**Kick-off: solar building robot, motorcycle model**

Our school and hobby customers want a clip-together robot kit that runs on sunlight, for builders aged eight and over. One box of pieces makes 15 models. This project covers the lead model, a motorcycle with a robot rider. Its powered body and its head also serve the other models. We plan 100,000 kits a year.

**What it must do**
- Drive straight ahead on a hard, level floor at 50 mm/s or more, and stay upright unaided. Steering isn't needed.
- Keep driving across dips of 0.8 mm, such as floor joints.
- Run at 1.5 V and 0.17 W, from full sun or from one replaceable cell. The builder picks the source or switches off. The two sources must never be connected together.
- Let the builder aim the solar panel by hand through at least 35 degrees. It must stay where it is left.

**Limits**
- Built size within 165 x 80 x 120 mm (length, width, height), to suit the display tray. Mass up to 140 g with the cell.
- Dry use, indoors and outdoors.
- IEC 62115: the cell is reached only with a tool, the fastener can't get lost, and a reversed cell does no harm.

**Building**
- Apart from the cell's cover, everything the child builds goes together and comes apart by hand, with no more than 40 N on any piece. The child does no soldering and can't swap the poles.
- Pieces of the other models plug into round holes, 3.4 mm across and 4 mm deep. Each side of the body needs at least eight.

**Our shop**
We are a toy moulder. The tool room won't maintain needles or thin fins of steel in its moulds. Bench labour is kept for wiring and small sub-assemblies, so the customer builds the rest.

---

**What the memo asks of the drive**

The toy weighs little, so torque is easy and speed sets the gearing. The harder demands are a two-wheeler that stands by itself, a motor that starts on sunlight, and a body full of peg holes that still has room for gears. The worst loads are a stalled motor and a child's hands.

**Standing up on two wheels**

Driving the rear wheel is the obvious layout, but two tyres in line, each 8.4 mm wide, can't hold the toy up. Instead, a toothed disc stands on the floor at each side. The discs are 22.6 mm across, with outer faces 48 mm apart. They push the toy along and keep it upright, while the 40 mm wheels only roll.

Front wheel, discs and rear wheel can't all stay on an uneven floor if their axles are fixed. The rear axle therefore rides in two slots with 1.5 mm of lift. The discs can sink 1.5 x 71/107 = 1.0 mm before the rear wheel carries the frame.

**Motor and reduction**

A flat solar motor of 24 mm has a radius of 12 mm. The first gear's spindle is only 8.8 mm from the motor's axis, so that can would run into the spindle or the post that carries it. A slim coreless motor, 7 mm across and 16 mm long, lies across the body between the peg bosses. It runs free at 9,000 rpm on 1.5 V and gives 0.15 mN·m at its rating, 0.4 at stall.

Three stages of module 0.4 give 36/8 x 36/9 x 40/9 = 80 to 1. Both middle gears are the same moulding. At an assumed 70 % efficiency the output shaft gets 0.15 x 80 x 0.7 = 8.4 mN·m, and 22 at stall.

The need is smaller. Even with the whole 120 g on the discs and a friction of 0.5, they slip at 0.12 x 9.81 x 0.5 x 11.3 = 6.7 mN·m. The last ratio halves that to 3.3 at the shaft, before losses. A blocked toy spins its discs before it stalls its motor.

At stall, a tooth of the output gear carries 22/8 = 2.8 N over 2 mm of width. The output shaft is a stainless hexagon, 2 mm across flats, stressed to about 22/(0.188 x 2³) = 15 MPa. Loads this small need no ball bearings. The clusters turn on 1.5 mm steel spindles, and the shaft runs in the shells on the sleeves of its two outer pinions.

**Down to the floor**

From shaft to disc is 39 mm. One idler would need 24 teeth of module 1 and be about 26 mm across. Two idlers of 12 teeth are 14.5 mm across, and the upper one mostly hides behind the rider's thigh. The same idler serves four places. A pinion of 10 teeth and a disc of 20 halve the speed: 9,000/80/2 = 56 rpm, or 66 mm/s without load.

**Sun or cell**

The panel measures 35 x 42 mm and gives 1.5 V and 0.15 A in full sun; the motor takes 0.11 A at its rating. The body is 30 mm wide, too narrow for the panel on its top or back. On the head it has room, can be aimed, and goes along to every model.

An AAA cell is easier to buy, but it would widen the battery box from 36 to about 50 mm, on a body of 30. I take an LR1 (N) cell and accept that it is less common. The box plugs onto the body's back.

A three-position slide switch connects the motor to panel or cell, with off between them, so it never joins the two. Lips in front of the plus contact admit the cell's pip but hold its flat end away, so a reversed cell makes no circuit. The lid hooks under two loops and closes with one screw. The screw's 2.2 mm thread can't fall through the lid's 1.9 mm hole.

**A head that stays put**

A plain pivot loosens as it wears. Here a clevis under the head straddles a post on the body, and two 3 x 1 O-rings on the pin are squeezed by a quarter in the post's bore. At an estimated 11 N each and a friction of 0.7, they hold 2 x 11 x 0.7 x 1.55 = 24 mN·m. The head weighs about 22 g, and its centre stays within about 10 mm of the pivot horizontally, so it asks for about 2. The tilt covers 42 degrees.

**Pegs a child can pull**

A peg that is tight all round changes its grip with every hundredth of a millimetre. These pegs are 0.12 mm smaller than their holes and grip only by three crush ribs, 0.25 mm wide. At 42 MPa and a friction of 0.3, each millimetre of rib length gives about 10 N. Rib length falls as the number of pegs rises, so most pieces hold by 15 to 24 N, whether they have one peg or four. Gear pins and chassis posts snap in, with ramps behind their barbs that let go at a firm pull.

**Materials and moulds**

At 100,000 a year every plastic piece is injection moulded, mostly with walls near 1.5 mm and one degree of draft. Shells, frames, tyres and rider are ABS. Gears are acetal, which runs dry on steel and ABS; they are gated away from teeth and tread. Wheels, axles and battery box are translucent orange polycarbonate, which also suits the box's snap hooks.

Where bosses stand closest together or near a wall, webs join them, so the moulds need no thin steel there. Slides form the holes that lie across the main opening.

Spindles are cut from stainless wire, and the output shaft from drawn hexagon. Contacts are stamped and terminals headed, both in nickel-plated brass. Motor with fitted pinion, panel, switch, connectors, O-rings, screw and cell are bought.

**Wiring, building and service**

The bench presses the output gear on its shaft, and wires head, battery box and motor. Leads are soldered or crimped before their ends go into plastic. Two equal keyed plugs join the units, and the head's plug also fits the body directly in models without the box. The head's leads hang in loose loops to allow the tilt.

The child lays motor and gears in the right shell and closes the left one over them; the gearbox then stays shut. The chassis snaps in from below. Right frame, mudguards, wheels and left frame follow, then fork, handlebar, outer gears, legs and arms. Top rail, battery box and head go on last. To change the cell, one draws the head's plug and undoes one screw.

**Check against the memo**

- Speed, 50 mm/s: 66 calculated without load, and 66 x (1 - 0.5/22) = 64.5 at the estimated 0.5 mN·m of level running; to be tested on both sources.
- Straight ahead: met, as one shaft turns both discs equally fast.
- Upright unaided: met, on discs 48 mm apart over their faces.
- Dips of 0.8 mm: the discs reach down 1.0 mm, but climbing out isn't shown. A square edge asks for a friction of tan(arccos(10.5/11.3)) = 0.40. Acetal's must be measured, and the discs given a softer tread if it is lower.
- 1.5 V, 0.17 W: met, 1.5 x 0.11 = 0.17 W at the motor's rating.
- Choice of source, off, never joined: met by the switch.
- Aim, 35 degrees: met, 42. Its holding torque is to be tested.
- Size: met, 147 x 70 x 108 mm; the height grows to about 117 mm with the head tipped fully forward.
- Mass, 140 g: met on an estimate of 120 g.
- Dry use: met without seals. Heat in full sun is to be tested.
- IEC 62115: tool access, captive screw and reversed cell are met by design; the short-circuit test is to be done.
- Hand force, 40 N: met by calculation for pegs and catches, at 30 N or less, but not shown for the motor. Its slotted tube is 0.06 mm tight over 2.8 mm; the push must be worked out, and the bore opened if need be. Both spindles slip into the right shell with 0.06 mm to spare, and the closed shells trap them at both ends. A 1 mm spindle, 0.01 mm tight over 5 mm of length, would take about 15 MPa x 16 mm² x 0.3 = 70 N to press in, and the end of such a wire hurts a child's finger well below 40 N. The chassis comes off its two posts at a calculated 30 N, to be tested.
- No soldering, no swapped poles: met by keyed plugs.
- Eight holes a side: met, eleven of 3.4 mm, 4 mm deep.
- Bench labour: met, only wiring and small sub-assemblies.
- No needles or thin fins of steel: missed. Webs avoid most of them between the bosses; the 0.7 mm gap in the left shell, between the pin boss at the nose and the peg boss behind it, needs one too. Spindles of 1 mm would need core pins as thin, so they measure 1.5 mm, which still fits inside the 2.8 mm root of the clusters' pinions and makes their core pins as stout as the one in the disc's crank pin. The motor is bought with its pinion fitted, as that bore too would take a core pin of about 1 mm. But the battery tray needs blades under 0.4 mm thick for its contacts' slots and of 0.6 mm for its lead groove. The tray's slots and groove must be widened until stout steel can form them, and another grip for contacts and leads worked out. It must hold the plus plate against its lips, since a pip of 0.5 mm only just reaches past their 0.45 mm.

Weak spots remain. The cell has no fuse, as is usual with a single alkaline one. If cell or leads get too hot in the short-circuit test, a resettable fuse that carries the 0.27 A of a stalled motor must go in at the cell's plus contact; its voltage drop may cost a little speed. The switch is rated 0.3 A against 0.27 A at stall; that current must be measured on a fresh cell, and a stronger switch taken if it passes 0.3 A. The head can twist on its round peg, which needs a key or a flat. How much grip the crush ribs keep after many rebuilds must be tested.

The model below still has the narrow slots and groove in the tray, and the gap in the left shell. They hold up its release.

design.py (build123d, millimetres) builds the pieces and their assembly, and ends with product, the parts list, where each made piece names the folder of its shop programs. Its other words: bodies: what moves as one, the first standing still; joins: how the copies of a body hold; joints: a tree, each at 0 in the pose drawn; holds_by: the pair that keeps a setting, or hand, or load; stops: copies that meet at the end of a range; couples: gears, screws, belts and cables; rolls: how it runs on the floor; cables: drawn only; order: each copy with the way it comes from, and how far; show: about six seconds of the product at work; along: threaded on before the wire is fixed; in_place: wound, tied or threaded where it sits; yearly: how many are made in a year; spec: the ratings, loads, sizes and flows of such a product; turn: leaves its place by turning; drives: what moves each axis. Part 1 of 3:

FILE: design.py
"""Solar robot kit, built as the motorcycle with rider.

x runs across, y back from the front axle, z up from the floor. Shells, frames and limbs are drawn
on these lines; wheels, gears and pins on their own axis; the head on its pivot.
"""
from functools import cache
from math import acos, atan2, cos, degrees, dist, pi, radians, sin, tan

from build123d import *


# ---------------------------------------------------------------- mouldings and fits
WALL = 1.5
DRAFT = tan(radians(1))
# A peg slips into its hole, and grips only by three crush ribs next to its shoulder. Each rib bears on its narrow crest at 42 MPa,
# so at a friction of 0.3 a peg takes 10 N for each mm of rib: 15 N for a piece on one peg, 20 N on two, 24 N on three or four.
SLIP, GRIP, CRUSH_W = 0.12, 0.08, 0.25  # a peg is so much smaller than its hole; over its ribs so much larger; their width
CRUSH_L = {1: 1.6, 2: 1.1, 3: 0.9, 4: 0.7}  # length of the ribs, by the number of pegs that go in at once; 0.1 lies in the lead-in
PLAY = 0.2  # a journal is so much smaller than its bore
LEAD = 0.3  # lead-in of pegs and bores
BARB, BARB_L = 0.4, 2.2  # height and length of a split catch's barbs
PIN_CATCH, POST_CATCH = (1.1, 4.6, 0.4), (2, 4.3, 0.7)  # slit, arm, rear ramp: a pin takes 7 N on and 17 N off, a chassis post 10 and 15
SEAT, MOTOR_SEAT = 2.2, 2.8  # pegs and sockets are parallel over the first length, and drafted beyond it; the motor's tube over the second
PEG_HOLE, PEG_DEPTH, PEG_BOSS = 3.4, 4, 5.7
PIN_HOLE = 2  # pins that close the shells
FRAME_HOLE, FRAME_PEG = 2.5, 3  # pegs behind the side frames
SIDE, FRONT, PLAN = Plane.YZ, Plane.XZ, Plane.XY  # sketches in (y, z), (x, z) and (x, y)


def polar(centre, radius, angle):
    return centre[0] + radius * cos(radians(angle)), centre[1] + radius * sin(radians(angle))


def bearing(a, b):
    return degrees(atan2(b[1] - a[1], b[0] - a[0]))


def between(a, to_a, b, to_b):
    """The axis that lies to_a from a and to_b from b, left of the line from a to b."""
    span = dist(a, b)
    return polar(a, to_a, bearing(a, b) + degrees(acos((to_a**2 + span**2 - to_b**2) / (2 * to_a * span))))


# ---------------------------------------------------------------- wheels
TYRE_D, TYRE_HALF, TYRE_HOLLOW = 40, 4.2, 2
WHEELBASE = 107
FRONT_AXLE, REAR_AXLE = (0, TYRE_D / 2), (WHEELBASE, TYRE_D / 2)
FRONT_SPOKE, REAR_SPOKE = 272, 75
RIM_D, RIM_BORE, RIM_HALF = 28.6, 24, 3.9
SPOKES, SPOKE_W, SPOKE_HALF = 3, 4.4, 3.3
TAB_W, TAB_R, TAB_FROM, TAB_TO = 8.6, 16.2, 3, 4.3
HUB_D, HUB_HALF, SPOKE_BOSS_R = 8.4, 4.9, 12.8
WHEEL_PLAY = 0.4
AXLE_D, AXLE_HALF = 4.5, 11.3
AXLE_HOLE = AXLE_D + PLAY
# The toy stands on its front wheel and its discs. The rear wheel trails in two slots, so the discs still bear
# in a hollow of 1 mm, and with 1.5 mm under the rear wheel or 3 mm under the front one.
REAR_LIFT, AXLE_COLLAR = 1.5, 7.6

# ---------------------------------------------------------------- gearing: (module, teeth, shift, addendum)
MOTOR_PINION, CLUSTER_WHEEL, CLUSTER_PINION, OUTPUT_GEAR = (0.4, 8, 0.3, 0.9), (0.4, 36, -0.3, 1.05), (0.4, 9, 0.3, 0.9), (0.4, 40, -0.3, 1.15)
DRIVE_PINION, IDLER, DISC_GEAR = (1, 10, 0.25, 1), (1, 12, 0.25, 1), (1, 20, -0.25, 1)
PRESSURE_ANGLE, DEDENDUM, BACKLASH = radians(20), 1.35, 0.12  # the last two in modules


def centres(a, b):
    return a[0] * ((a[1] + b[1]) / 2 + a[2] + b[2])


MOTOR_AT, OUTPUT_AT, DISC_AT = (67, 52.5), (50, 44.3), (71, 11.3)
SECOND_AT = polar(OUTPUT_AT, centres(CLUSTER_PINION, OUTPUT_GEAR), 90)
FIRST_AT = between(SECOND_AT, centres(CLUSTER_WHEEL, CLUSTER_PINION), MOTOR_AT, centres(MOTOR_PINION, CLUSTER_WHEEL))
LOWER_AT = polar(DISC_AT, centres(IDLER, DISC_GEAR), 125)
UPPER_AT = between(LOWER_AT, centres(IDLER, IDLER), OUTPUT_AT, centres(DRIVE_PINION, IDLER))  # behind the thigh
TEETH_FROM, TEETH_TO, PIN_HEAD_X, PIN_HEAD_D, PIN_HEAD_H, JOURNAL = 16, 21.5, 22.1, 5.1, 2.2, 4.2
GEAR_SEAT = TEETH_FROM - 0.2  # the bosses that the blue gears run against
GEAR_HUB, SLEEVE_D = 6.6, 4.6
DISC_D, DISC_FROM, DISC_TO, FLUTES = 2 * DISC_AT[1], 21.9, 24, 60
CRANK_R, CRANK_D, CRANK_H, CRANK_ANGLE = 8, 4.8, 4, 116
HEX_AF, SHAFT_HALF, SHAFT_LEAD = 2, 19, 0.3  # output shaft
SPINDLE_D, SPINDLE_FROM, SPINDLE_TO = 1.5, -1, 13
GEAR_FACE, CLUSTER_L, FIRST_X, SECOND_X, OUTPUT_X = 1.6, 4.8, 9.4, 6.8, 4.3  # widths, and where each wheel's left face lies
OUTPUT_FACE, OUTPUT_L, END_FLOAT = 2, 5, 0.3
MOTOR_D, MOTOR_L, MOTOR_SHAFT, MOTOR_REACH, MOTOR_X = 7, 16, 1, 5, 6.8
MOTOR_PINION_L, MOTOR_PINION_CAP = 4.3, 0.9  # its teeth and bore, and the cap that stops it on the shaft
MOTOR_PINION_FIT = 0.05  # its bore is so much smaller than the shaft

# ---------------------------------------------------------------- body
BODY_HALF, BODY_EDGE = 15, 1
BOSS_END = BODY_HALF - PEG_DEPTH - 1.2  # where the peg bosses end inside, and the gear pins catch
NOSE_Y, BELLY_Z, TOP_SLOPE, BACK_SLOPE, BACK_L = 23.3, 29.3, 7.5, -60, 26.3
BACK_TOP = (75.5, 67.8)
NOSE_TOP = (NOSE_Y, BACK_TOP[1] - (BACK_TOP[0] - NOSE_Y) * tan(radians(TOP_SLOPE)))
BODY = [(*NOSE_TOP, 3.5), (*BACK_TOP, 2.5), (*polar(BACK_TOP, BACK_L, BACK_SLOPE), 2.5), (61, BELLY_Z, 8), (40, BELLY_Z, 8), (31, 35.5, 40), (NOSE_Y, 46.5, 14)]
SHOULDER_AT, HIP_AT, BOOT_AT, LOW_HOLE, MID_HOLE = (46, 59.5), (41.3, 37.5), (48, 12), (34.4, 39.8), (59, 50.8)
ROUND_HOLES = [(67.4, 63.4), (75.8, 59.9), (75.6, 54.8), (84.4, 46.5), (29, 55.2), (34, 56.9), (33.6, 52.2), LOW_HOLE, MID_HOLE, SHOULDER_AT, HIP_AT]
HEX_HOLES = [(72.3, 63.2, 3.8), (81.8, 50.6, 3.8), (77.6, 45.3, 3.8), (35.2, 45.6, 5)]  # y, z, across corners
SHELL_PINS = [(28.8, 48.8), (40.2, 57.2), (69, 41)]
# Webs join bosses that stand close to each other or to the wall
BOSS_WEB_W, BOSS_WEBS = 2.2, [((31, 54.7), (33, 54.7)), ((34.1, 50.2), (34.7, 48)), ((69.9, 64.2), (69.9, 66)), ((73.6, 66.3), (76.3, 62))]
MOTOR_PAD_D, MOTOR_PAD_H = 10, 0.8
LEAD_SLOT = -30  # the way that the motor's leads leave its tube
PATCH_Z, PATCH_W, PATCH_H = 49.8, 6, 3.6  # small raised patch on the nose
BRIDGE_AT, BRIDGE_HALF, BRIDGE_CHEEK, BRIDGE_R, BRIDGE_PIN = (19, 55), 5.5, 2.4, 2.8, 4
STEM_W, STEM_L, NECK_STEM = 5, 3.6, 4.9  # feet that are trapped in the seam
POSTS_Y, POST_D, POST_COLLAR, POST_HOLE = (44, 54), 4.4, 6.4, 4.5
BODY_SOCKET_Y = 21.2  # the motor's socket, down the back face
RAIL_BACK, RAIL_X, RAIL_KNOB, RAIL_BAR, RAIL_Z, RAIL_PEG_L = 9.3, 7.5, 6.6, 4.2, 6.3, 2.7  # along the top from its rear corner; across; sizes
TOP = Location((0, *BACK_TOP), (TOP_SLOPE, 0, 0))  # the body's top face
BACK = Location((0, *BACK_TOP), (BACK_SLOPE, 0, 0))  # its back face: y runs down it, z out of it

# ---------------------------------------------------------------- motorcycle
FRAME_IN, FRAME_WEB, FRAME_NOSE, FRAME_OUT, RIB, FRAME_STEP = 5.1, 6.5, 8.1, 11, 1.4, 14.5
FRAME = [(-4.4, 24.4, 4), (-4.4, 14.9, 4), (FRAME_STEP, 12), (50, 6, 20), (96, 3.3, 20), (108, 3.3, 3), (114, 10.5, 4), (114.4, 27, 4), (95.6, 27.9), (92.6, 32, 2),
         (77, 31.8, 2), (72, 28.5), (59, 28.5), (55, 26.9), (4, 26.7, 6)]
FRAME_RIBS = [((38.2, 18.7), (52, 17.6), RIB), ((44, 26), (44, 18.3), RIB), ((52, 26), (52, 14.5), RIB), ((72, 27.4), (96, 27.2), RIB),
              ((87, 31.1), (87, 4.6), 3.6), ((87, 15.2), (113.3, 13.2), RIB), ((77.5, 27.3), (77.5, 14), RIB),
              (LOWER_AT, DISC_AT, RIB), (DISC_AT, (DISC_AT[0], 5.7), RIB), (DISC_AT, (86, DISC_AT[1]), RIB)]  # the last three brace the gears' bosses
BOOT_WEB, AXLE_BOSS = ((45.6, 16.8), (52, 16.4), 2.2), 8.6  # join the boot's ring to the rib above it, and the front axle's boss to the rim
TAIL_BAY, TAIL_WEB = 88.8, FRAME_NOSE
FRAME_RING, FRAME_RING_D, FRAME_SLOT, FRAME_SLOT_W = (10.6, 20.1), 7.8, ((19.5, 20), (35, 19.1)), 5.2
FRAME_WINDOW = [(79.4, 18), (84, 18), (84, 25.4), (79.4, 25.4)]
CHASSIS = [(28.5, 26.4), (28.5, 12), (50, 8), (76, 6.5), (76, 26.4)]
CHASSIS_PEGS, GUARD_PEG, TAIL_PEGS = [(34, 13.6), (56.5, 11), (72.5, 22.8)], (25, 24.6), [(82.5, 29), (82, 13)]
RIBBED_PEGS = [*CHASSIS_PEGS[:2], GUARD_PEG, TAIL_PEGS[0]]  # the other two only locate
GUARD_HALF, GUARD_IN, GUARD_OUT, GUARD_ARC = 5.4, 23.5, 25.2, (18, 100)
BEAK = [(-12.4, 40.7), (-12.4, 39.2), (-10.7, 38.3), (-7, 40.6), (-2.6, 41.8), (-2.6, 44.4), (-7.9, 42.6)]
BADGE_HALF, BADGE_Y, BADGE_T, BADGE_Z, BADGE_OVAL = 6.8, -4.2, 1.8, 49.8, (4.8, 4.9)
TAIL_HALF, TAIL_IN, TAIL_OUT, TAIL_ARC = FRAME_IN, 22.4, 24.2, (97, 198)
FORK_IN, FORK_OUT, FORK_HALF, FORK_UNDER, FORK_TOP = 8.3, 11.3, 4.8, 55.4, 58.2
FORK_PANEL = (34, 18.6, 6.2)  # sunk panel on each leg: height of its middle, length, width
BAR_Z, BAR_D, BAR_HALF, BAR_PEG, BAR_BLOCK, LAMP = 67, 6.4, 15.4, 4, (8.5, 58.8, 71), (6.1, 60.7, 68)  # blocks: half width, bottom, top
BAR_FRONT, BAR_REAR, LAMP_FRONT = -3, 4.3, -6.2
BAR_STEM, STEM_TIP, STEM_END = 5, 4.6, 50  # holes for the stem in fork and mudguard, and its end
GRIP_D, GRIP_L = 8, 10.1

# ---------------------------------------------------------------- rider: outlines, and how far out each stands
ARM_IN, LEG_IN = 15.6, 16.5
SHOULDER, SHOULDER_X = [(40.4, 65.5), (47.6, 67.7), (52.6, 64.2), (54.3, 58), (52.8, 55.2), (44.9, 51.8), (40.2, 53.2), (37.9, 57.5), (37.4, 62.7)], 25
SHOULDER_PAD, SHOULDER_SLOT = [(42.5, 63.1), (48.3, 65.4), (51.1, 62.4), (52.2, 57.7), (45, 54), (42.4, 56)], ((46.9, 61.2), (47.7, 57.9))
UPPER_ARM, UPPER_ARM_X = [(42, 64.4), (38, 63), (34.9, 60.6), (36, 55.4), (38, 52.6), (43, 52.8)], 23.5
ELBOW_LINK, ELBOW_AT, ELBOW_D, ELBOW_X = [(38, 60.4), (33, 59.6), (22, 58.5), (22, 53), (30, 51.2), (38, 54)], (29.9, 54.3), 8.6, 25
FOREARM, FOREARM_X = [(9.4, 64.2), (16.2, 63.8), (24.8, 60.4), (25.9, 57.2), (23, 52), (19.6, 51.3), (13.6, 54), (9.4, 59.4)], 25
FOREARM_SLOT, WRIST_AT, WRIST_D, WRIST_X = ((21.4, 57), (26, 55.4)), (7.7, 62.6), 7, 24
ARM_HOLLOW = [(41, 61.5), (37.6, 60.6), (35.4, 58.4), (31, 57.6), (31, 53.6), (37, 55.6), (41, 55.6)]
HAND_D, HAND_IN, HAND_X, HAND_GAP = 12.4, 17.2, 22.4, (97, 204)
THIGH, THIGH_X = [(36.6, 44.8), (44.8, 47.5), (51.6, 49.7), (55.5, 48.4), (58.7, 45.7), (60.4, 39.8), (59.9, 35.8), (56.3, 32.5), (39.2, 30.3), (34.1, 33.3), (33.6, 39.4)], 26
THIGH_PAD, THIGH_SLOT = [(37.9, 43), (51.2, 47.4), (55.8, 45), (57.4, 40.3), (56.3, 36.2), (52, 33.7), (40.7, 31.9), (36.8, 35), (36.3, 39)], ((42.8, 38.4), (51.6, 40.8))
SHIN, SHIN_X = [(35.4, 35), (36.5, 27.6), (40.8, 24.8), (44.5, 26.6), (47.6, 27), (50.3, 29.5), (48, 35)], 25.5
CALF, CALF_X, CALF_SLOT = [(40, 27), (45.4, 20.6), (45.6, 16), (53, 16), (52, 24.4), (48, 29)], 24.7, ((45.2, 26), (47.8, 22.6))
ANKLE_AT, ANKLE_D, BOOT_X = (50.6, 20), 8, 26.2
BOOT = [(46.4, 18), (42.8, 15.6), (41.8, 10.4), (43.8, 7.4), (57.4, 11.6), (58.8, 14.4), (57.6, 17.6)]
TOE_CAP = [(46.2, 18.4), (42.2, 15.8), (40.9, 10.6), (48.4, 12.4), (49, 15)]
SOLE = [(41.2, 9.7), (43.3, 6.6), (57.8, 11.1), (59.2, 14.3), (58, 17.2), (53.2, 15.8), (52.2, 12.5)]
LEG_HOLLOW = [(37.2, 35), (38, 28.6), (41.8, 27.2), (46.9, 21.1), (47, 16.9), (44, 14.9), (43.1, 10.7), (44.3, 8.8), (56.5, 12.6), (57.3, 14.5), (56.7, 16.2), (51.4, 16.4),
              (53, 20), (50.6, 23.4), (47.2, 28), (46.5, 35)]
GEAR_ROOM, GEAR_ROOM_X = [(42.8, 53), (42.8, 42.5), (45.3, 38), (45.3, 29), (48.6, 25.4), (66, 25.4), (66, 53)], 22.4  # where the leg's walls stop short of the gears

# ---------------------------------------------------------------- head, about its pivot
PIVOT, HEAD_TILT, TILT_RANGE = (52, 68.5), 17, (-18, 24)
HEAD = Location((0, *PIVOT), (HEAD_TILT, 0, 0))
NECK_R, NECK_HALF, CHEEK = 3.4, 2.5, 2.7
NECK_BORE, NECK_TIP, NECK_TIP_END, NECK_HEAD = 4.6, 2.8, 4.3, (6.4, 1.2)  # the pin's bore, its blind hole in the left cheek, its head
NECK_KEY = (1.6, 4.6, 1.5)  # width, reach and length of the pin's key
NECK_RING, NECK_GROOVE, NECK_RINGS_X = (3, 1), (3.1, 1.3), (-1, 1)  # bore and cord of the O-rings; diameter and width of their grooves
CHIN_Z, JAW_Z, BROW_Z, EAR_Z, NAPE_Z, CEILING, CROWN = 8.3, 12.3, 23.8, 16.3, 21, 25.6, 28.4
SKULL = [(CHIN_Z, 17, -17.3, 25), (JAW_Z, 20.7, -18.2, 27.4), (BROW_Z, 22.1, -19.5, 28)]  # height, half width, front, rear
LID = [(EAR_Z, 23.7, -20.4, 28.6), (24.9, 23.5, -20.2, 28.4), (26.2, 22.1, -20.1, 28.3), (26.3, 21.3, -20, 28.2), (CROWN, 19.3, -18.7, 27)]
WINDOW = [(CEILING, 16.5, -15.8, 24), (CROWN, 17.9, -17.2, 25.5)]
JOINT = [(-30, BROW_Z), (-9, BROW_Z), (-3.5, EAR_Z), (25.8, EAR_Z), (26.2, NAPE_Z), (60, NAPE_Z)]  # where lid and shell meet
FACE_Y, EYE_X, EYE_Z, EYE_D, EYE_Y = -15.5, 10, 16.5, 10.2, -21.4
EAR_Y, EAR_D, BARREL_D, BARREL_X, EAR_X = 16.5, 18.6, 18, 28.5, 35
FIN, FIN_X = [(19, 8.4, 23), (24, 8.8, 22.6), (30.2, 11.2, 18.6)], (23.3, 27.2)  # height, front, rear
BLOCK_X, BLOCK_Y, BLOCK_Z, BLOCK_NECK, BLOCK_SLOT = (7, 24), (30.5, 42), (19.8, 29.2), (14, 22, 26.4), (37.4, 24, 6, 1.4)
LID_PINS, LID_PIN_X = (-11.6, 3), 18.7
PANEL_W, PANEL_L, PANEL_T, PANEL_Y, PANEL_PAD, PANEL_POST = 35, 42, 1.6, 4, (14, 15), (9, 21.5)
HEAD_PEG = 5  # peg under the head
BARREL_WALL, EAR_HUB, TONGUE_X, CORNER_GROOVES = 2.2, 7, 24.6, (-16.2, -12.4)
BARREL_NECK, EAR_NOTCH, BLOCK_SEAM = (16.4, 23.7), (7, 0.7), (19.6, 0.6, 0.3)  # diameter and end; width and depth; place, width and depth
TERMINAL_AT, TERMINAL_Z, TERMINAL_D, COIL_L = (15.5, 36.3), 22, 2, 2.8
TERMINAL = [(TERMINAL_D, -2.4), (TERMINAL_D, -0.7), (4.2, -0.7), (4.2, 0), (TERMINAL_D, 0), (TERMINAL_D, 5.2), (TERMINAL_D - 0.6, 5.5)]
TERMINAL_BORE, TERMINAL_COIL = (1, -0.9), (3.6, 0.3)  # diameter and end of the bore; outside diameter and wire of the spring

# ---------------------------------------------------------------- battery box, on the body's back
BOX_HALF, BOX_WALL, BOX_SEAM = 18, 1.2, 2.5
BOX = [(-7.5, 0, BOX_SEAM), (-6, 10.8, 2.5), (13.2, 17.2, 3.5), (18.2, 0, BOX_SEAM)]
BOX_RING, BOX_PEG = (8.8, 9.4), (7.5, 10)  # ring on each end
LID_HINGE, LID_TABS_X, LID_TAB_W, LID_TAB_END = (17.4, BOX_SEAM), (-9, 9), 5, 18.9  # the lid's far edge and its two tabs
LOOP_Y, LOOP_Z, LOOP_CHEEK = (17.55, 19.1), (BOX_SEAM + BOX_WALL + 0.1, 5.4), 1.5  # the bars of the tray that lie over them
CELL_D, CELL_L, CELL_AT = 12, 30.2, (8.2, 7.6)  # IEC LR1 (size N)
CONTACT_T, CONTACT_X, CONTACT_W, CONTACT_H, CONTACT_SLOT = 0.3, 16.55, 7, 9.8, (7.6, 8.4)  # the slot's width and top
CONTACT_TAIL, CONTACT_EYE = (8.4, 2.4), 1  # reach and width of the solder tail, and its hole
KEY_GAP, LIPS = 5.2, (0.45, 1.1)  # lips of the plus and minus slots; the first pass the cell's pip (4 across, 0.5 high at least) and keep a flat end off the plate
PLUS_RIB = 1.2  # width of the straight rib that backs the plus plate in its drafted slot
POLE_X, POLE_MARK = 9.5, (3.6, 0.9, 0.25)  # plus and minus on the floor
ROW_Y, CRADLE_Z, CRADLE_X, HOOK_W, HOOK_T = -1.8, 4.8, 2, 1.9, 1.05  # socket, screw and switch stand in a row; seat, posts and hooks of their cradles
SWITCH_AT, SWITCH, SWITCH_TRAVEL, SWITCH_LEVER = (8.9, ROW_Y), (10.6, 4.4, 4.5), 2, (2, 1.5, 4)
SOCKET_AT, SOCKET, SOCKET_EARS = (-10.4, ROW_Y), (6, 4.5, 6), (7.6, 1.6, 1.2)  # ears: width, depth under the mouth, thickness
PLUG, PLUG_KEY, PLUG_GRIP, PLUG_PITCH, PLUG_PIN, SOCKET_TAG = (4.8, 3.3, 4.5), 1.2, 3.5, 2, 0.5, 2.4
SCREW_AT, SCREW_Z, SCREW_D, SCREW_L, SCREW_WAIST = (-1.5, ROW_Y), 10.4, 2.2, 9.5, (1.5, 5)
SCREW_PILOT, SCREW_KEEPER = 1.9, 1.9  # holes in tray and lid: the waist turns freely in the second, and the thread can't fall through
RELIEF_X, RELIEF_Y, RELIEF_Z, RELIEF_W = (-15.8, -14.3), 2.6, 4.6, 0.62  # groove that grips the box's own leads
CELL_COIL, CELL_SPRING_L = (5, 0.35), 2 * (CONTACT_X - CONTACT_T) - CELL_L


# ================================================================ sketches and features
def outline(corners, inset=0.0, r=0.0):
    """A sketch through corners (a, b) or (a, b, radius), drawn in by inset."""
    points = [Vector(c[0], c[1]) for c in corners]
    rings = list(zip(points[-1:] + points[:-1], points, points[1:] + points[:1]))
    way = 1 if sum(p.cross(q).Z for _, p, q in rings) > 0 else -1
    path = []
    for corner, (before, p, after) in zip(corners, rings):
        a, b = (p - before).normalized(), (after - p).normalized()
        half = atan2(a.cross(b).Z, a.dot(b)) / 2
        left, hand = Vector(-(a + b).Y, (a + b).X).normalized(), 1 if half > 0 else -1
        p += left * (way * inset / cos(half))
        radius = corner[2] if len(corner) > 2 else r
        if radius:
            radius = max(radius - inset * way * hand, 0.1)
            run = radius * tan(abs(half))
            path.append((p - a * run, p + left * (hand * radius * (1 / cos(half) - 1)), p + b * run))
        else:
            path.append((p,))
    edges = []
    for here, following in zip(path, path[1:] + path[:1]):
        if len(here) == 3:
            edges.append(Edge.make_three_point_arc(*here))
        edges.append(Edge.make_line(here[-1], following[0]))
    return Face(Wire(edges))


def rect(a0, a1, b0, b1):
    return [(a0, b0), (a1, b0), (a1, b1), (a0, b1)]


def about(at, length, width):
    return rect(at[0] - length / 2, at[0] + length / 2, at[1] - width / 2, at[1] + width / 2)


def strip(a, b, width, past=0.0):
    """The corners of a strip from a to b that runs past both ends."""
    way = bearing(a, b)
    a, b = polar(a, -past, way), polar(b, past, way)
    return [polar(a, width / 2, way - 90), polar(b, width / 2, way - 90), polar(b, width / 2, way + 90), polar(a, width / 2, way + 90)]


def hexagon(at, across_corners, turned=0):
    return [polar(at, across_corners / 2, turned + 60 * k) for k in range(6)]


def rise(start, end, bevel=0.0, inset=0.0):
    """Levels (height, inset) of a drafted wall from start to end, with a bevel at its end."""
    lean = inset + abs(end - start) * DRAFT
    under = [(end - bevel * (1 if end > start else -1), lean - bevel * DRAFT)] if bevel else []
    return [(start, inset), *under, (end, lean + bevel)]


def both(start, parting, end, bevel=0.0):
    """Levels of a wall that is drafted both ways from its parting line."""
    return rise(parting, start, bevel)[:0:-1] + rise(parting, end, bevel)


def cone(d, start, end, bevel=0.0):
    """Steps (diameter, height) of a drafted round."""
    return [(d - 2 * inset, height) for height, inset in rise(start, end, bevel)]


def pin(hole, start, end):
    """Steps of a pin that slips into that hole."""
    d, way = hole - SLIP, 1 if end > start else -1
    past = abs(end - start) - LEAD - SEAT
    shank = [(d, start + way * SEAT), (d - 2 * DRAFT * past, end - way * LEAD)] if past > 0.05 else [(d, end - way * LEAD)]
    return [(d, start), *shank, (shank[-1][0] - 2 * LEAD, end)]


def bore(d, mouth, end, lead=0.2):
    """Steps of a bore with a lead-in at its mouth."""
    return [(d + 2 * lead, mouth), (d, mouth + lead * (1 if end > mouth else -1)), (d, end)]


def socket(d, mouth, end, lead=0.2):
    """Steps of a deep hole for a peg."""
    seat = mouth + SEAT * (1 if end > mouth else -1)
    return bore(d, mouth, seat, lead) + cone(d, seat, end)[1:]


def pad(plane, corners, levels, r=0.0, mode=Mode.ADD):
    """Raises an outline through its levels."""
    loft([plane.offset(height) * outline(corners, inset, r) for height, inset in levels], ruled=True, mode=mode)


def soft_pad(plane, corners, levels, r, edge, ends=(-1,)):
    """A pad whose last face, or both, have a rounded edge."""
    with BuildPart(mode=Mode.PRIVATE) as lump:
        pad(plane, corners, levels, r)
        heights = [levels[end][0] for end in ends]
        fillet([e for e in lump.edges() if any(abs(plane.to_local_coords(e @ 0.5).Z - h) < 1e-4 for h in heights)], edge)
    add(lump.part)


def slot(plane, ends, width, levels, mode=Mode.ADD):
    pad(plane, strip(*ends, width, width / 2), levels, width / 2 - 0.05, mode)


def turn(plane, at, steps, mode=Mode.ADD):
    """Revolves steps (diameter, height) about the plane's normal through at."""
    half = [(0, steps[0][1]), *steps, (0, steps[-1][1])]
    section = Face(Wire.make_polygon([plane.from_local_coords((at[0], at[1] - d / 2, height)) for d, height in half]))
    revolve(section, Axis(plane.from_local_coords(tuple(at)), plane.z_dir), mode=mode)


def prism(plane, sketch, start, end, mode=Mode.ADD):
    extrude(plane.offset(start) * sketch, end - start, dir=plane.z_dir, mode=mode)


def crush_ribs(plane, at, root, crest, start, end, angle=0):
    """Three narrow ribs round at, between two diameters, which run from start to end and then taper off."""
    steps, arc = [(root, start), (crest, start), (crest, end), (root, end + 0.8 * (1 if end > start else -1))], degrees(2 * CRUSH_W / crest)
    for k in range(3):
        section = Face(Wire.make_polygon([plane.from_local_coords((*polar(at, d / 2, angle + 120 * k - arc / 2), height)) for d, height in steps]))
        revolve(section, Axis(plane.from_local_coords(tuple(at)), plane.z_dir), arc)


def peg(plane, at, hole, shoulder, tip, ribs, angle=0):
    """A pin with crush ribs of that length next to its shoulder."""
    turn(plane, at, pin(hole, shoulder, tip))
    crush_ribs(plane, at, hole - 2 * SLIP, hole + GRIP, shoulder, shoulder + ribs * (1 if tip > shoulder else -1), angle)


def split_peg(plane, hole, shoulder, catch, slit, arm, ramp):
    """A peg that snaps through a hole, against the plane's normal; the ramp behind its barbs lets go at a firm pull."""
    d, tip = hole - PLAY, catch - BARB_L
    turn(plane, O, [(hole - SLIP, shoulder), (hole - SLIP, max(shoulder - SEAT, catch + 0.6)), (d, catch)])
    r = d / 2 - 0.05
    barbs = [(catch, r, r - 0.05), (catch - ramp, d / 2 + BARB, r), (catch - ramp - 0.2, d / 2 + BARB, r), (tip, r - 0.2, r - 0.6)]  # height, half width, half depth
    loft([plane.offset(x) * outline(rect(-wide, wide, -high, high), r=high - 0.05) for x, wide, high in barbs], ruled=True)
    across = Plane(plane.origin, x_dir=plane.z_dir, z_dir=plane.y_dir)
    pad(across, rect(tip - 1, catch + arm, -slit / 2, slit / 2), both(4, 0, -4), 0.4, CUT)


def stack(rows, mode=Mode.ADD, wall=0.0, r=0.0):
    """Lofts the head's rows (height, half width, front, rear)."""
    loft([PLAN.offset(z) * outline(rect(-half, half, front, rear), wall, r) for z, half, front, rear in rows], ruled=True, mode=mode)


def band(axle, inner, outer, half, arc):
    """A mudguard: a drafted strip swept round an axle."""
    lean = half * DRAFT
    section = [(0, inner), (half, inner + lean), (half, outer - 0.4), (half - 0.3, outer - lean), (0, outer)]
    section += [(-x, r) for x, r in section[-2:0:-1]]
    revolve(Face(Wire.make_polygon([(x, *polar(axle, r, arc[0])) for x, r in section])), Axis((0, *axle), (1, 0, 0)), arc[1] - arc[0])


def tip_radius(gear):
    return gear[0] * (gear[1] / 2 + gear[2] + gear[3])


def teeth(gear):
    """An involute gear's outline, with a tooth on the sketch's first axis."""
    module, count, shift, _ = gear
    base, tip, root = module * count / 2 * cos(PRESSURE_ANGLE), tip_radius(gear), module * (count / 2 + shift - DEDENDUM)
    foot, o = max(base, root), (0, 0)

    def half(r):
        lean = acos(min(base / r, 1))
        return degrees((pi / 2 + 2 * shift * tan(PRESSURE_ANGLE) - BACKLASH) / count + tan(PRESSURE_ANGLE) - PRESSURE_ANGLE - tan(lean) + lean)

    edges = []
    for k in range(count):
        at = 360 * k / count
        for hand in (-1, 1):
            edges.append(Edge.make_three_point_arc(*(polar(o, r, at + hand * half(r)) for r in (foot, (foot + tip) / 2, tip))))
            if root < foot:
                edges.append(Edge.make_line(*(polar(o, r, at + hand * half(foot)) for r in (root, foot))))
        edges.append(Edge.make_line(*(polar(o, tip, at + hand * half(tip)) for hand in (-1, 1))))
        edges.append(Edge.make_line(polar(o, root, at + half(foot)), polar(o, root, at + 360 / count - half(foot))))
    return Face(Wire(edges))


def oval(height, wide, high):
    return Pos(0, height) * Face(Wire(Edge.make_ellipse(wide, high)))


def mirrored(left):
    with BuildPart() as right:
        add(left)
        mirror(about=Plane.YZ, mode=Mode.REPLACE)
    return right.part


O = (0, 0)
CUT = Mode.SUBTRACT
HEX_AC = HEX_AF / cos(radians(30))
HEX_BORE, HEX_SLIP = ((HEX_AF + fit) / cos(radians(30)) for fit in (-0.05, 0.06))
NECK_ON_TOP = Plane(TOP).to_local_coords(Vector(0, *PIVOT))  # the pivot, seen from the body's top face
RAIL = TOP * Pos(0, -RAIL_BACK, 0)
RAIL_PEGS = Rot(90 + BACK_SLOPE - TOP_SLOPE, 0, 0)  # they lie along the body's back, square to the tray's pegs
BACK_SIDE = Plane(BACK * SIDE.location)  # sketches down and out of the back face
SLIDE_HOLES = [(Plane(RAIL * RAIL_PEGS), (RAIL_X, 0)), (Plane(BACK), BOX_PEG)]


# ================================================================ body
def seam_notches(mode):
    """For the nose bridge, the neck post, the chassis posts and the motor's socket."""
    notch = rise(0, STEM_W / 2 + 0.05, inset=-0.05)
    pad(SIDE, rect(NOSE_Y - 1, NOSE_Y + 3, BRIDGE_AT[1] - STEM_L / 2, BRIDGE_AT[1] + STEM_L / 2), notch, mode=mode)
    pad(Plane(TOP * SIDE.location), rect(NECK_ON_TOP.Y - NECK_STEM / 2, NECK_ON_TOP.Y + NECK_STEM / 2, -3, 1), notch, mode=mode)
    for y in POSTS_Y:
        turn(PLAN, (0, y), [(POST_HOLE, BELLY_Z - 1), (POST_HOLE, BELLY_Z + 3)], mode)
    pad(BACK_SIDE, about((BODY_SOCKET_Y, -1), SOCKET[1], 4), rise(0, SOCKET[0] / 2 + 0.05, inset=-0.08), mode=mode)


@cache
def body_shell():
    """What both shells share, drawn as the left one."""
    floor, hole_end = BODY_HALF - WALL, BODY_HALF - PEG_DEPTH
    with BuildPart() as shell:
        pad(SIDE, BODY, rise(0, BODY_HALF))
        fillet(shell.faces().sort_by(Axis.X)[-1].edges(), BODY_EDGE)
        pad(SIDE, rect(NOSE_Y - 0.7, NOSE_Y + 1, PATCH_Z - PATCH_H / 2, PATCH_Z + PATCH_H / 2), rise(0, PATCH_W / 2, 0.5))
        turn(SIDE, MOTOR_AT, cone(MOTOR_PAD_D, floor, BODY_HALF + MOTOR_PAD_H, 0.4))
        pad(SIDE, BODY, rise(0, floor, inset=WALL), mode=CUT)
        for at in [*ROUND_HOLES, UPPER_AT]:
            turn(SIDE, at, cone(PEG_BOSS, floor, BOSS_END))
        for at, length, angle in ((LOW_HOLE, 3.7, 225), (MID_HOLE, 4, bearing(MID_HOLE, MOTOR_AT)), (MID_HOLE, 4, bearing(MID_HOLE, FIRST_AT))):
            pad(SIDE, strip(at, polar(at, length, angle), 3), rise(floor, BOSS_END))  # webs
        for *at, size in HEX_HOLES:
            turn(SIDE, at, cone(size + 2.2, floor, BOSS_END))
        for a, b in BOSS_WEBS:
            pad(SIDE, strip(a, b, BOSS_WEB_W), rise(floor, BOSS_END))
        # a rib backs the motor's socket against the push of its plug
        rear, edge = -SOCKET[2], BODY_SOCKET_Y - SOCKET[1] / 2
        pad(BACK_SIDE, rect(edge, BACK_L - 1, rear - 1.4, rear + 0.15), rise(floor, PLUG_PITCH))
        pad(BACK_SIDE, rect(edge - 1, BACK_L - 1, rear - 2, rear + 2), rise(floor, BOSS_END))
        for at in ROUND_HOLES:
            turn(SIDE, at, socket(PEG_HOLE, BODY_HALF, hole_end, 0.15), CUT)
        for *at, size in HEX_HOLES:
            pad(SIDE, hexagon(at, size, 0 if size > 4 else 30), rise(BODY_HALF, hole_end), mode=CUT)
        # bearings of the gear train
        for at in (UPPER_AT, OUTPUT_AT):
            turn(SIDE, at, cone(GEAR_HUB, floor, GEAR_SEAT))
        turn(SIDE, UPPER_AT, socket(PEG_HOLE, GEAR_SEAT, BOSS_END), CUT)
        turn(SIDE, OUTPUT_AT, bore(SLEEVE_D + PLAY, GEAR_SEAT, floor), CUT)
        seam_notches(CUT)
        # peg holes for the top rail and the battery tray
        for plane, at in SLIDE_HOLES:
            turn(plane, at, [(PEG_HOLE, 2), (PEG_HOLE, -2.8)], CUT)
    return shell.part


def thrust_tube(top):
    """The output shaft's bearing, drawn out until it stops the output gear."""
    floor, d = BODY_HALF - WALL, SLEEVE_D + PLAY
    turn(SIDE, OUTPUT_AT, cone(SLEEVE_D + 3.2, floor, top))
    turn(SIDE, OUTPUT_AT, [(d, floor), (d, floor - 0.6), (d + 2 * DRAFT * (floor - top), top + LEAD), (d + 2 * DRAFT * (floor - top) + LEAD, top)], CUT)


def make_body_shell_left():
    floor, nose = BODY_HALF - WALL, MOTOR_X + 0.15
    with BuildPart() as shell:
        add(body_shell())
        for at in SHELL_PINS:
            turn(SIDE, at, cone(4.6, floor, 0))
            turn(SIDE, at, socket(PIN_HOLE, 0, floor - 1), CUT)
        top, (y, z) = OUTPUT_X + END_FLOAT, OUTPUT_AT
        thrust_tube(top)
        pad(SIDE, rect(y - 5, y + 5, z + 1.5, z + 5), rise(top, SECOND_X + 0.8), mode=CUT)  # open toward the second gear
        with BuildPart():  # cradle round the motor's nose, open toward the first gear
            turn(SIDE, MOTOR_AT, cone(MOTOR_D + 2.7, floor, nose - 3.1))
            turn(SIDE, MOTOR_AT, bore(MOTOR_D + 0.1, nose - 3.1, nose, LEAD) + cone(5.2, nose, floor), CUT)
            turn(SIDE, FIRST_AT, cone(2 * tip_radius(CLUSTER_WHEEL) + 1, nose - 3.2, BOSS_END), CUT)
        away = bearing(FIRST_AT, SECOND_AT)  # a rib stops the second gear short of the first
        pad(SIDE, strip(polar(SECOND_AT, 1.1, away), polar(SECOND_AT, 3.2, away), 1.6), rise(floor, SECOND_X + END_FLOAT))
        for at in (FIRST_AT, SECOND_AT):
            turn(SIDE, at, cone(3.8, floor, BOSS_END))
            turn(SIDE, at, bore(SPINDLE_D + 0.1, BOSS_END, SPINDLE_TO + END_FLOAT, LEAD), CUT)
    return shell.part


def make_body_shell_right():
    floor, seat = BODY_HALF - WALL, MOTOR_L - MOTOR_X
    with BuildPart() as shell:
        add(body_shell())
        for at in SHELL_PINS:
            turn(SIDE, at, cone(3.2, floor, 0))
            peg(SIDE, at, PIN_HOLE, 0, -4, CRUSH_L[len(SHELL_PINS)])
        # posts and a tube that stop the three inner gears
        for at, face in ((FIRST_AT, FIRST_X), (SECOND_AT, SECOND_X)):
            top = CLUSTER_L + END_FLOAT - face
            turn(SIDE, at, cone(3.9, floor, top))
            turn(SIDE, at, bore(SPINDLE_D + 0.06, top, -SPINDLE_FROM, LEAD), CUT)  # the spindle slips in, and the closed shells trap it
        thrust_tube(OUTPUT_L + END_FLOAT - OUTPUT_X)
        # slotted tube that holds the motor
        turn(SIDE, MOTOR_AT, cone(MOTOR_D + 2.7, floor, 1))
        turn(SIDE, MOTOR_AT, [(MOTOR_D + 0.7, 1), (MOTOR_D + 0.1, 1 + LEAD), (MOTOR_D - 0.06, seat - MOTOR_SEAT), (MOTOR_D - 0.06, seat)] + cone(MOTOR_D - 1, seat, floor), CUT)
        pad(SIDE, strip(MOTOR_AT, polar(MOTOR_AT, 5.4, LEAD_SLOT), 2.8), rise(0.5, floor), mode=CUT)
    return mirrored(shell.part)


def make_nose_bridge():
    """An attachment bar for other builds; its foot is trapped in the seam."""
    y, z = BRIDGE_AT
    inside = NOSE_Y + WALL + 0.1
    with BuildPart() as bridge:
        for x in (-BRIDGE_HALF, BRIDGE_HALF - BRIDGE_CHEEK):
            cheek = [(y - BRIDGE_R, z - BRIDGE_R, BRIDGE_R - 0.1), (NOSE_Y, z - BRIDGE_R), (NOSE_Y, z + BRIDGE_R), (y - BRIDGE_R, z + BRIDGE_R, BRIDGE_R - 0.1)]
            prism(SIDE, outline(cheek), x, x + BRIDGE_CHEEK)
        turn(SIDE, BRIDGE_AT, [(BRIDGE_PIN, 1 - BRIDGE_HALF), (BRIDGE_PIN, BRIDGE_HALF - 1)])
        for half, y0, y1, high in ((BRIDGE_HALF - 1, NOSE_Y - 1.1, NOSE_Y, BRIDGE_R), (STEM_W / 2, NOSE_Y, inside, STEM_L / 2 - 0.05), (STEM_W / 2 + 1.5, inside, inside + 1.3, STEM_L / 2 - 0.05)):
            prism(PLAN, outline(rect(-half, half, y0, y1)), z - high, z + high)
    return bridge.part


def make_top_rail():
    """A bar on two knobbed posts, on which other builds hang their pieces."""
    low, high = RAIL_Z - 2.2, RAIL_Z + 2.2
    collar = [(RAIL_KNOB, 0), (RAIL_KNOB, 1.6), (RAIL_KNOB - 0.6, 1.9)]
    knob = [(RAIL_KNOB, low), (RAIL_KNOB, high - 0.3), (RAIL_KNOB - 0.6, high)]
    with BuildPart() as rail:
        turn(SIDE, (0, RAIL_Z), [(RAIL_BAR, -RAIL_X), (RAIL_BAR, RAIL_X)])
        for x in (-RAIL_X, RAIL_X):
            turn(PLAN, (x, 0), collar + [(PEG_HOLE, 1.9), (PEG_HOLE, low)] + knob)
            peg(Plane(RAIL_PEGS), (x, 0), PEG_HOLE, 0.8, -RAIL_PEG_L, 0.7 + CRUSH_L[2], 180)
    return rail.part


# ================================================================ drive
def make_motor():
    with BuildPart() as can:
        turn(SIDE, O, [(MOTOR_D, -MOTOR_L), (MOTOR_D, -0.4), (MOTOR_D - 0.8, 0), (2.6, 0), (2.6, 0.5)])
        turn(SIDE, O, [(MOTOR_SHAFT + 0.06, 0.5), (MOTOR_SHAFT + 0.06, 2 - MOTOR_L)], CUT)
        for hand in (-1, 1):  # solder tags
            turn(SIDE, polar(O, hand * 0.8, LEAD_SLOT + 90), [(0.8, -MOTOR_L), (0.8, -MOTOR_L - 0.8)])
    return can.part

def make_motor_shaft():
    with BuildPart() as shaft:
        turn(SIDE, O, [(MOTOR_SHAFT, 3 - MOTOR_L), (MOTOR_SHAFT, MOTOR_REACH - 0.1), (MOTOR_SHAFT - 0.2, MOTOR_REACH)])
    return shaft.part


def make_motor_pinion():
    with BuildPart() as pinion:
        prism(SIDE, teeth(MOTOR_PINION), 0, MOTOR_PINION_L)
        turn(SIDE, O, cone(2.2, MOTOR_PINION_L, MOTOR_PINION_L + MOTOR_PINION_CAP))
        turn(SIDE, O, bore(MOTOR_SHAFT - MOTOR_PINION_FIT, 0, MOTOR_PINION_L, 0.1), CUT)
    return pinion.part


def make_cluster_gear():
    with BuildPart() as gear:
        prism(SIDE, teeth(CLUSTER_WHEEL), -GEAR_FACE, 0)
        prism(SIDE, teeth(CLUSTER_PINION), -CLUSTER_L, -GEAR_FACE)
        turn(SIDE, O, bore(SPINDLE_D + 0.12, 0, -CLUSTER_L, 0.1), CUT)
    return gear.part


def make_spindle():
    with BuildPart() as spindle:
        turn(SIDE, O, [(SPINDLE_D, SPINDLE_FROM), (SPINDLE_D, SPINDLE_TO)])
        chamfer(spindle.edges().filter_by(GeomType.CIRCLE), 0.2)
    return spindle.part


def make_output_gear():
    """Pressed on its shaft at the works, against a jig's stop; it holds there by over 200 N, and runs between a tube of each shell."""
    with BuildPart() as gear:
        prism(SIDE, teeth(OUTPUT_GEAR), -OUTPUT_FACE, 0)
        turn(SIDE, O, cone(GEAR_HUB, -OUTPUT_FACE, -OUTPUT_L))
        prism(SIDE, outline(hexagon(O, HEX_BORE)), -OUTPUT_L, 0, CUT)
        turn(SIDE, O, [(HEX_AC + 0.4, 0), (HEX_AF - 0.4, -0.6)], CUT)
    return gear.part


def make_output_shaft():
    with BuildPart() as shaft:
        prism(SIDE, outline(hexagon(O, HEX_AC)), -SHAFT_HALF, SHAFT_HALF)
        end = HEX_AC - 2 * SHAFT_LEAD
        turn(SIDE, O, [(end, -SHAFT_HALF), (end + 2, 1 - SHAFT_HALF), (end + 2, SHAFT_HALF - 1), (end, SHAFT_HALF)], Mode.INTERSECT)
    return shaft.part


def make_drive_pinion():
    """Its sleeve is the output shaft's journal. It slips on the hexagon until the bore's floor, where three ribs grip by 11 N."""
    sleeve = BODY_HALF - WALL - 1.5
    with BuildPart() as pinion:
        prism(SIDE, teeth(DRIVE_PINION), TEETH_FROM, TEETH_TO)
        turn(SIDE, O, [(SLEEVE_D - 2 * LEAD, sleeve), (SLEEVE_D, sleeve + LEAD), (SLEEVE_D, TEETH_FROM)])
        turn(SIDE, O, cone(GEAR_HUB, TEETH_TO, DISC_FROM, 0.2))
        prism(SIDE, outline(hexagon(O, HEX_SLIP)), sleeve, SHAFT_HALF, CUT)
        crush_ribs(SIDE, O, HEX_AF + 2 * SLIP, HEX_AF - GRIP, SHAFT_HALF, SHAFT_HALF - CRUSH_L[2], 30)
        turn(SIDE, O, [(HEX_AC + 0.4, sleeve), (HEX_AF - 0.4, sleeve + 0.6)], CUT)
        turn(SIDE, O, cone(4.4, DISC_FROM, SHAFT_HALF + 1), CUT)
    return pinion.part


def make_idler():
    with BuildPart() as idler:
        prism(SIDE, teeth(IDLER), TEETH_FROM, TEETH_TO)
        turn(SIDE, O, cone(GEAR_HUB, TEETH_TO, DISC_FROM, 0.2))
        turn(SIDE, O, bore(JOURNAL + PLAY, DISC_FROM, TEETH_FROM), CUT)
    return idler.part


def make_drive_disc():
    pitch, rim = 360 / FLUTES, DISC_D / 2
    with BuildPart() as disc:
        prism(SIDE, teeth(DISC_GEAR), TEETH_FROM, DISC_FROM)
        turn(SIDE, O, cone(15.2, TEETH_FROM, DISC_FROM - 0.6), CUT)  # cored from behind
        turn(SIDE, O, cone(8, DISC_FROM, TEETH_FROM))
        prism(SIDE, outline([polar(O, r, pitch * (k + at)) for k in range(FLUTES) for r, at in ((rim, 0), (rim, 0.6), (rim - 0.15, 0.8))]), DISC_FROM, DISC_TO - 0.4)
        turn(SIDE, O, [(DISC_D - 0.4, DISC_TO - 0.4), (DISC_D - 1.2, DISC_TO)])
        turn(SIDE, (CRANK_R, 0), cone(CRANK_D, DISC_TO, DISC_TO + CRANK_H, 0.4))
        turn(SIDE, (CRANK_R, 0), cone(1.6, DISC_TO + CRANK_H, DISC_TO), CUT)
        turn(SIDE, O, cone(PIN_HEAD_D + 0.6, DISC_TO, DISC_FROM) + bore(JOURNAL + PLAY, DISC_FROM, TEETH_FROM), CUT)
    return disc.part


def make_gear_pin():
    with BuildPart() as stud:
        turn(SIDE, O, [(JOURNAL, GEAR_SEAT), (JOURNAL, PIN_HEAD_X), (PIN_HEAD_D, PIN_HEAD_X), (PIN_HEAD_D, PIN_HEAD_X + PIN_HEAD_H)])
        fillet(stud.faces().sort_by(Axis.X)[-1].edges(), 0.6)
        split_peg(SIDE, PEG_HOLE, GEAR_SEAT, BOSS_END, *PIN_CATCH)
    return stud.part


# ================================================================ wheels
def spoke_planes():
    return [Plane(Rot(360 * k / SPOKES, 0, 0) * SIDE.location) for k in range(SPOKES)]


def make_wheel_half():
    """The rim's outside is drafted both ways from the tabs, all within it from the wheel's middle plane."""
    foot = RIM_D - 2 * DRAFT * TAB_FROM
    with BuildPart() as wheel:
        turn(SIDE, O, [(foot - 2 * LEAD, 0), (foot, LEAD)] + cone(RIM_D, TAB_FROM, RIM_HALF, 0.6))
        turn(SIDE, O, [(RIM_BORE, 0), (RIM_BORE + 0.15, RIM_HALF - 0.6), (RIM_BORE + 1.2, RIM_HALF)], CUT)
        turn(SIDE, O, cone(HUB_D, 0, HUB_HALF, 0.5))
        for plane in spoke_planes():
            pad(plane, rect(2, RIM_BORE / 2 + 1, -SPOKE_W / 2, SPOKE_W / 2), rise(0, SPOKE_HALF, 0.4))
            pad(plane, rect(HUB_D / 2 + 0.6, RIM_BORE / 2 - 1.6, -0.9, 0.9), rise(SPOKE_HALF, 1.6), mode=CUT)
            pad(plane, [(RIM_BORE / 2 + 0.4, -TAB_W / 2), (TAB_R - 0.7, -TAB_W / 2), (TAB_R + 0.6, 0, 14), (TAB_R - 0.7, TAB_W / 2), (RIM_BORE / 2 + 0.4, TAB_W / 2)], rise(TAB_FROM, TAB_TO, 0.3))
            turn(plane, (SPOKE_BOSS_R, 0), cone(3.6, TAB_FROM, TAB_TO + 0.25, 0.2))
        male, female = spoke_planes()[1:]  # each half's pin meets the other's socket; its ribs are short, as PC is harder
        peg(male, (SPOKE_BOSS_R - 0.7, 0), PIN_HOLE, 0, -2, CRUSH_L[4])
        turn(female, (SPOKE_BOSS_R - 0.7, 0), bore(PIN_HOLE, 0, 2.2), CUT)
        d = AXLE_D + WHEEL_PLAY
        turn(SIDE, O, [(d + 2 * LEAD, HUB_HALF), (d, HUB_HALF - LEAD), (d + 2 * DRAFT * HUB_HALF, 0)], CUT)
    return wheel.part


def make_tyre_half():
    inner, outer = RIM_D / 2 + 0.12, TYRE_D / 2
    with BuildPart() as tyre:
        section = outline([(0, inner), (TYRE_HALF, inner + TYRE_HALF * DRAFT, 0.9), (TYRE_HALF, outer - 0.05, TYRE_HALF - 0.2), (0, outer)])
        revolve(section, Axis.X)
        revolve(outline([(0, inner + 1.3), (TYRE_HOLLOW, inner + 1.4), (TYRE_HOLLOW, outer - 2), (0, outer - 1.5)]), Axis.X, mode=CUT)
        for plane in spoke_planes():  # the wheel's tabs key and trap it
            half = TAB_W / 2 + 0.1
            prism(plane, outline([(inner - 2, -half), (TAB_R - 0.6, -half), (TAB_R + 0.75, 0, 14), (TAB_R - 0.6, half), (inner - 2, half)]), TAB_FROM, TYRE_HALF + 1, CUT)
    return tyre.part


def make_axle():
    """The front axle goes in from the left, and snaps through the right frame."""
    with BuildPart() as axle:
        turn(SIDE, O, [(AXLE_D - 0.4, -FRAME_IN), (AXLE_D, 0.2 - FRAME_IN), (AXLE_D, AXLE_HALF - 0.4), (AXLE_D - 0.8, AXLE_HALF)])
        split_peg(SIDE, PEG_HOLE, -FRAME_IN, -FRAME_NOSE - 0.1, *PIN_CATCH)
    return axle.part


def make_rear_axle():
    """Rides in the frames' slots; its collar is shut in between the wheel and the right frame."""
    inner, outer = -FRAME_IN, RIB + 0.1 - TAIL_WEB
    collar = [(AXLE_D, outer), (AXLE_COLLAR, outer + 0.05), (AXLE_COLLAR, inner - 0.05), (AXLE_D, inner)]
    with BuildPart() as axle:
        turn(SIDE, O, [(AXLE_D - 0.8, -AXLE_HALF), (AXLE_D, 0.4 - AXLE_HALF), *collar, (AXLE_D, AXLE_HALF - 0.4), (AXLE_D - 0.8, AXLE_HALF)])
    return axle.part


# ================================================================ motorcycle
def catch_rooms(mode):
    """Pockets behind a side frame, in which the gear pins catch."""
    for at in (LOWER_AT, DISC_AT):
        turn(SIDE, at, cone(4.5, FRAME_IN, BOSS_END), mode)


def side_frame(axle_hole, rear_boss):
    """Drawn as the left one."""
    walls, lift = rise(FRAME_WEB, FRAME_OUT), (REAR_AXLE, polar(REAR_AXLE, REAR_LIFT, 90))
    with BuildPart() as frame:
        pad(SIDE, FRAME, rise(FRAME_IN, FRAME_OUT))
        pad(SIDE, FRAME, [(FRAME_WEB, RIB + 0.2), (FRAME_OUT, RIB + 0.1)], mode=CUT)
        for a, b, width in [*FRAME_RIBS, BOOT_WEB]:
            pad(SIDE, strip(a, b, width + 0.1), walls)
        slot(SIDE, FRAME_SLOT, FRAME_SLOT_W + 2 * RIB, walls)
        turn(SIDE, FRONT_AXLE, cone(AXLE_BOSS, FRAME_WEB, FRAME_NOSE))
        turn(SIDE, FRAME_RING, cone(FRAME_RING_D + 2 * RIB, FRAME_WEB, FRAME_NOSE))
        turn(SIDE, BOOT_AT, cone(10, FRAME_WEB, FRAME_OUT))
        turn(SIDE, BOOT_AT, cone(7.4, FRAME_OUT, FRAME_WEB), CUT)
        turn(SIDE, BOOT_AT, cone(4.4, FRAME_WEB, FRAME_OUT))
        peg(SIDE, BOOT_AT, PEG_HOLE, FRAME_OUT, FRAME_OUT + PEG_DEPTH, CRUSH_L[2])
        for at in (LOWER_AT, DISC_AT):
            turn(SIDE, at, cone(GEAR_HUB, FRAME_WEB, GEAR_SEAT))
            turn(SIDE, at, socket(PEG_HOLE, GEAR_SEAT, BOSS_END), CUT)
        catch_rooms(CUT)
        prism(PLAN, outline([(FRAME_NOSE, -9), (FRAME_NOSE, FRAME_STEP), (FRAME_OUT + 1, FRAME_STEP + 0.6), (FRAME_OUT + 1, -9)]), 0, 40, CUT)  # the nose lies inside the fork
        slot(SIDE, FRAME_SLOT, FRAME_SLOT_W, rise(FRAME_OUT, FRAME_IN), CUT)
        pad(SIDE, FRAME_WINDOW, rise(FRAME_WEB, FRAME_IN), 0.6, CUT)
        turn(SIDE, FRAME_RING, cone(FRAME_RING_D, FRAME_NOSE, FRAME_IN), CUT)
        # beside the rear wheel the web is dished outward
        for start, end, inset, front, mode in ((FRAME_WEB, TAIL_WEB, RIB, TAIL_BAY - RIB, Mode.ADD), (FRAME_IN, TAIL_WEB - RIB, RIB + 0.1, TAIL_BAY, CUT)):
            with BuildPart(mode=mode):
                pad(SIDE, FRAME, rise(start, end, inset=inset))
                pad(SIDE, rect(front, 130, 0, 27.2), rise(start, end), mode=Mode.INTERSECT)
        if rear_boss:
            (y, z), r = REAR_AXLE, (AXLE_HOLE + 3.3) / 2  # it runs up into the rim
            pad(SIDE, [(y - r, z - r, r - 0.1), (y + r, z - r, r - 0.1), (y + r, 26.4), (y - r, 26.4)], rise(TAIL_WEB - RIB, FRAME_IN))
        slot(SIDE, lift, AXLE_HOLE, [(FRAME_IN, 0), (TAIL_WEB, 0)], CUT)
        turn(SIDE, FRONT_AXLE, [(axle_hole, FRAME_IN), (axle_hole, FRAME_NOSE)], CUT)
        for at in [*CHASSIS_PEGS, GUARD_PEG, *TAIL_PEGS]:
            if at in RIBBED_PEGS:
                peg(SIDE, at, FRAME_HOLE, FRAME_IN, FRAME_IN - FRAME_PEG, CRUSH_L[len(RIBBED_PEGS)])
            else:
                turn(SIDE, at, pin(FRAME_HOLE, FRAME_IN, FRAME_IN - FRAME_PEG))
    return frame.part


def make_side_frame_left():
    return side_frame(AXLE_HOLE, rear_boss=True)


def make_side_frame_right():
    return mirrored(side_frame(PEG_HOLE, rear_boss=False))


def eye(at):
    """A boss between the side frames, which takes a peg from each."""
    turn(SIDE, at, [(FRAME_HOLE + 2.6 - 2 * inset, x) for x, inset in both(-FRAME_IN, 0, FRAME_IN)])


def eye_hole(at):
    turn(SIDE, at, socket(FRAME_HOLE, -FRAME_IN, 0) + socket(FRAME_HOLE, FRAME_IN, 0)[-2::-1], CUT)


def make_chassis():
    """Spaces the side frames; its two split posts snap into the closed body from below."""
    top = CHASSIS[0][1]
    with BuildPart() as chassis:
        pad(SIDE, CHASSIS, both(-FRAME_IN, 0, FRAME_IN), 2.5)
        for hand in (-1, 1):
            pad(SIDE, CHASSIS, rise(hand * FRAME_IN, hand * WALL / 2, inset=WALL), 2.5, CUT)
        for at in CHASSIS_PEGS:
            eye(at)
            eye_hole(at)
        for y in POSTS_Y:
            turn(PLAN, (0, y), [(POST_D, top - 0.5), (POST_D, BELLY_Z - 1.1), (POST_COLLAR, BELLY_Z - 1.1), (POST_COLLAR, BELLY_Z)])
            split_peg(Plane((0, y, BELLY_Z), x_dir=(0, 1, 0), z_dir=(0, 0, -1)), POST_HOLE, 0, 0.2 - WALL, *POST_CATCH)
    return chassis.part


def make_front_mudguard():
    foot = FRONT_AXLE[1] + GUARD_IN
    lean = BADGE_HALF * DRAFT
    with BuildPart() as guard:
        plate = [(-BADGE_HALF, BADGE_Y + lean), (0, BADGE_Y), (BADGE_HALF, BADGE_Y + lean), (BADGE_HALF, BADGE_Y + BADGE_T - lean), (0, BADGE_Y + BADGE_T), (-BADGE_HALF, BADGE_Y + BADGE_T - lean)]
        prism(PLAN, outline(plate), foot - 1, FORK_UNDER - 0.1)
        prism(FRONT, outline([(-BADGE_HALF - 0.1, foot - 0.8), (0, foot - 1), (BADGE_HALF + 0.1, foot - 0.8), (BADGE_HALF, FORK_UNDER - 0.1, 4.2), (-BADGE_HALF, FORK_UNDER - 0.1, 4.2)]), 0, 9, Mode.INTERSECT)
        pad(SIDE, BEAK, both(-GUARD_HALF, 0, GUARD_HALF, 0.3))
        loft([Face(Wire.make_polygon([(-w, y, z - 1), (w, y, z - 1), (w, y, z), (0, y, z + h), (-w, y, z)])) for y, z, w, h in ((-10.4, 41.4, 0.5, 0.1), (-4, 43.7, 3.6, 0.9))])  # crest on the beak
        band(FRONT_AXLE, GUARD_IN, GUARD_OUT, GUARD_HALF, GUARD_ARC)
        pad(SIDE, strip(polar(FRONT_AXLE, (GUARD_IN + GUARD_OUT) / 2, GUARD_ARC[0] + 1), GUARD_PEG, 1.5), both(-FRAME_IN, 0, FRAME_IN))
        eye(GUARD_PEG)
        eye_hole(GUARD_PEG)
        turn(PLAN, O, [(BAR_STEM + 2.8, foot + 0.3), (BAR_STEM + 2.8, FORK_UNDER)])
        turn(PLAN, O, bore(STEM_TIP, FORK_UNDER, STEM_END) + cone(STEM_TIP, STEM_END, foot + 2)[1:], CUT)
        prism(FRONT, oval(BADGE_Z, *BADGE_OVAL), -BADGE_Y - 0.5, -BADGE_Y + 0.4)
    return guard.part


def make_rear_mudguard():
    with BuildPart() as guard:
        band(REAR_AXLE, TAIL_IN, TAIL_OUT, TAIL_HALF, TAIL_ARC)
        for angle in TAIL_ARC:
            turn(SIDE, polar(REAR_AXLE, (TAIL_IN + TAIL_OUT) / 2, angle), [(2.4 - 2 * inset, x) for x, inset in both(-TAIL_HALF, 0, TAIL_HALF)])
        for at in TAIL_PEGS:
            eye(at)
            eye_hole(at)
    return guard.part
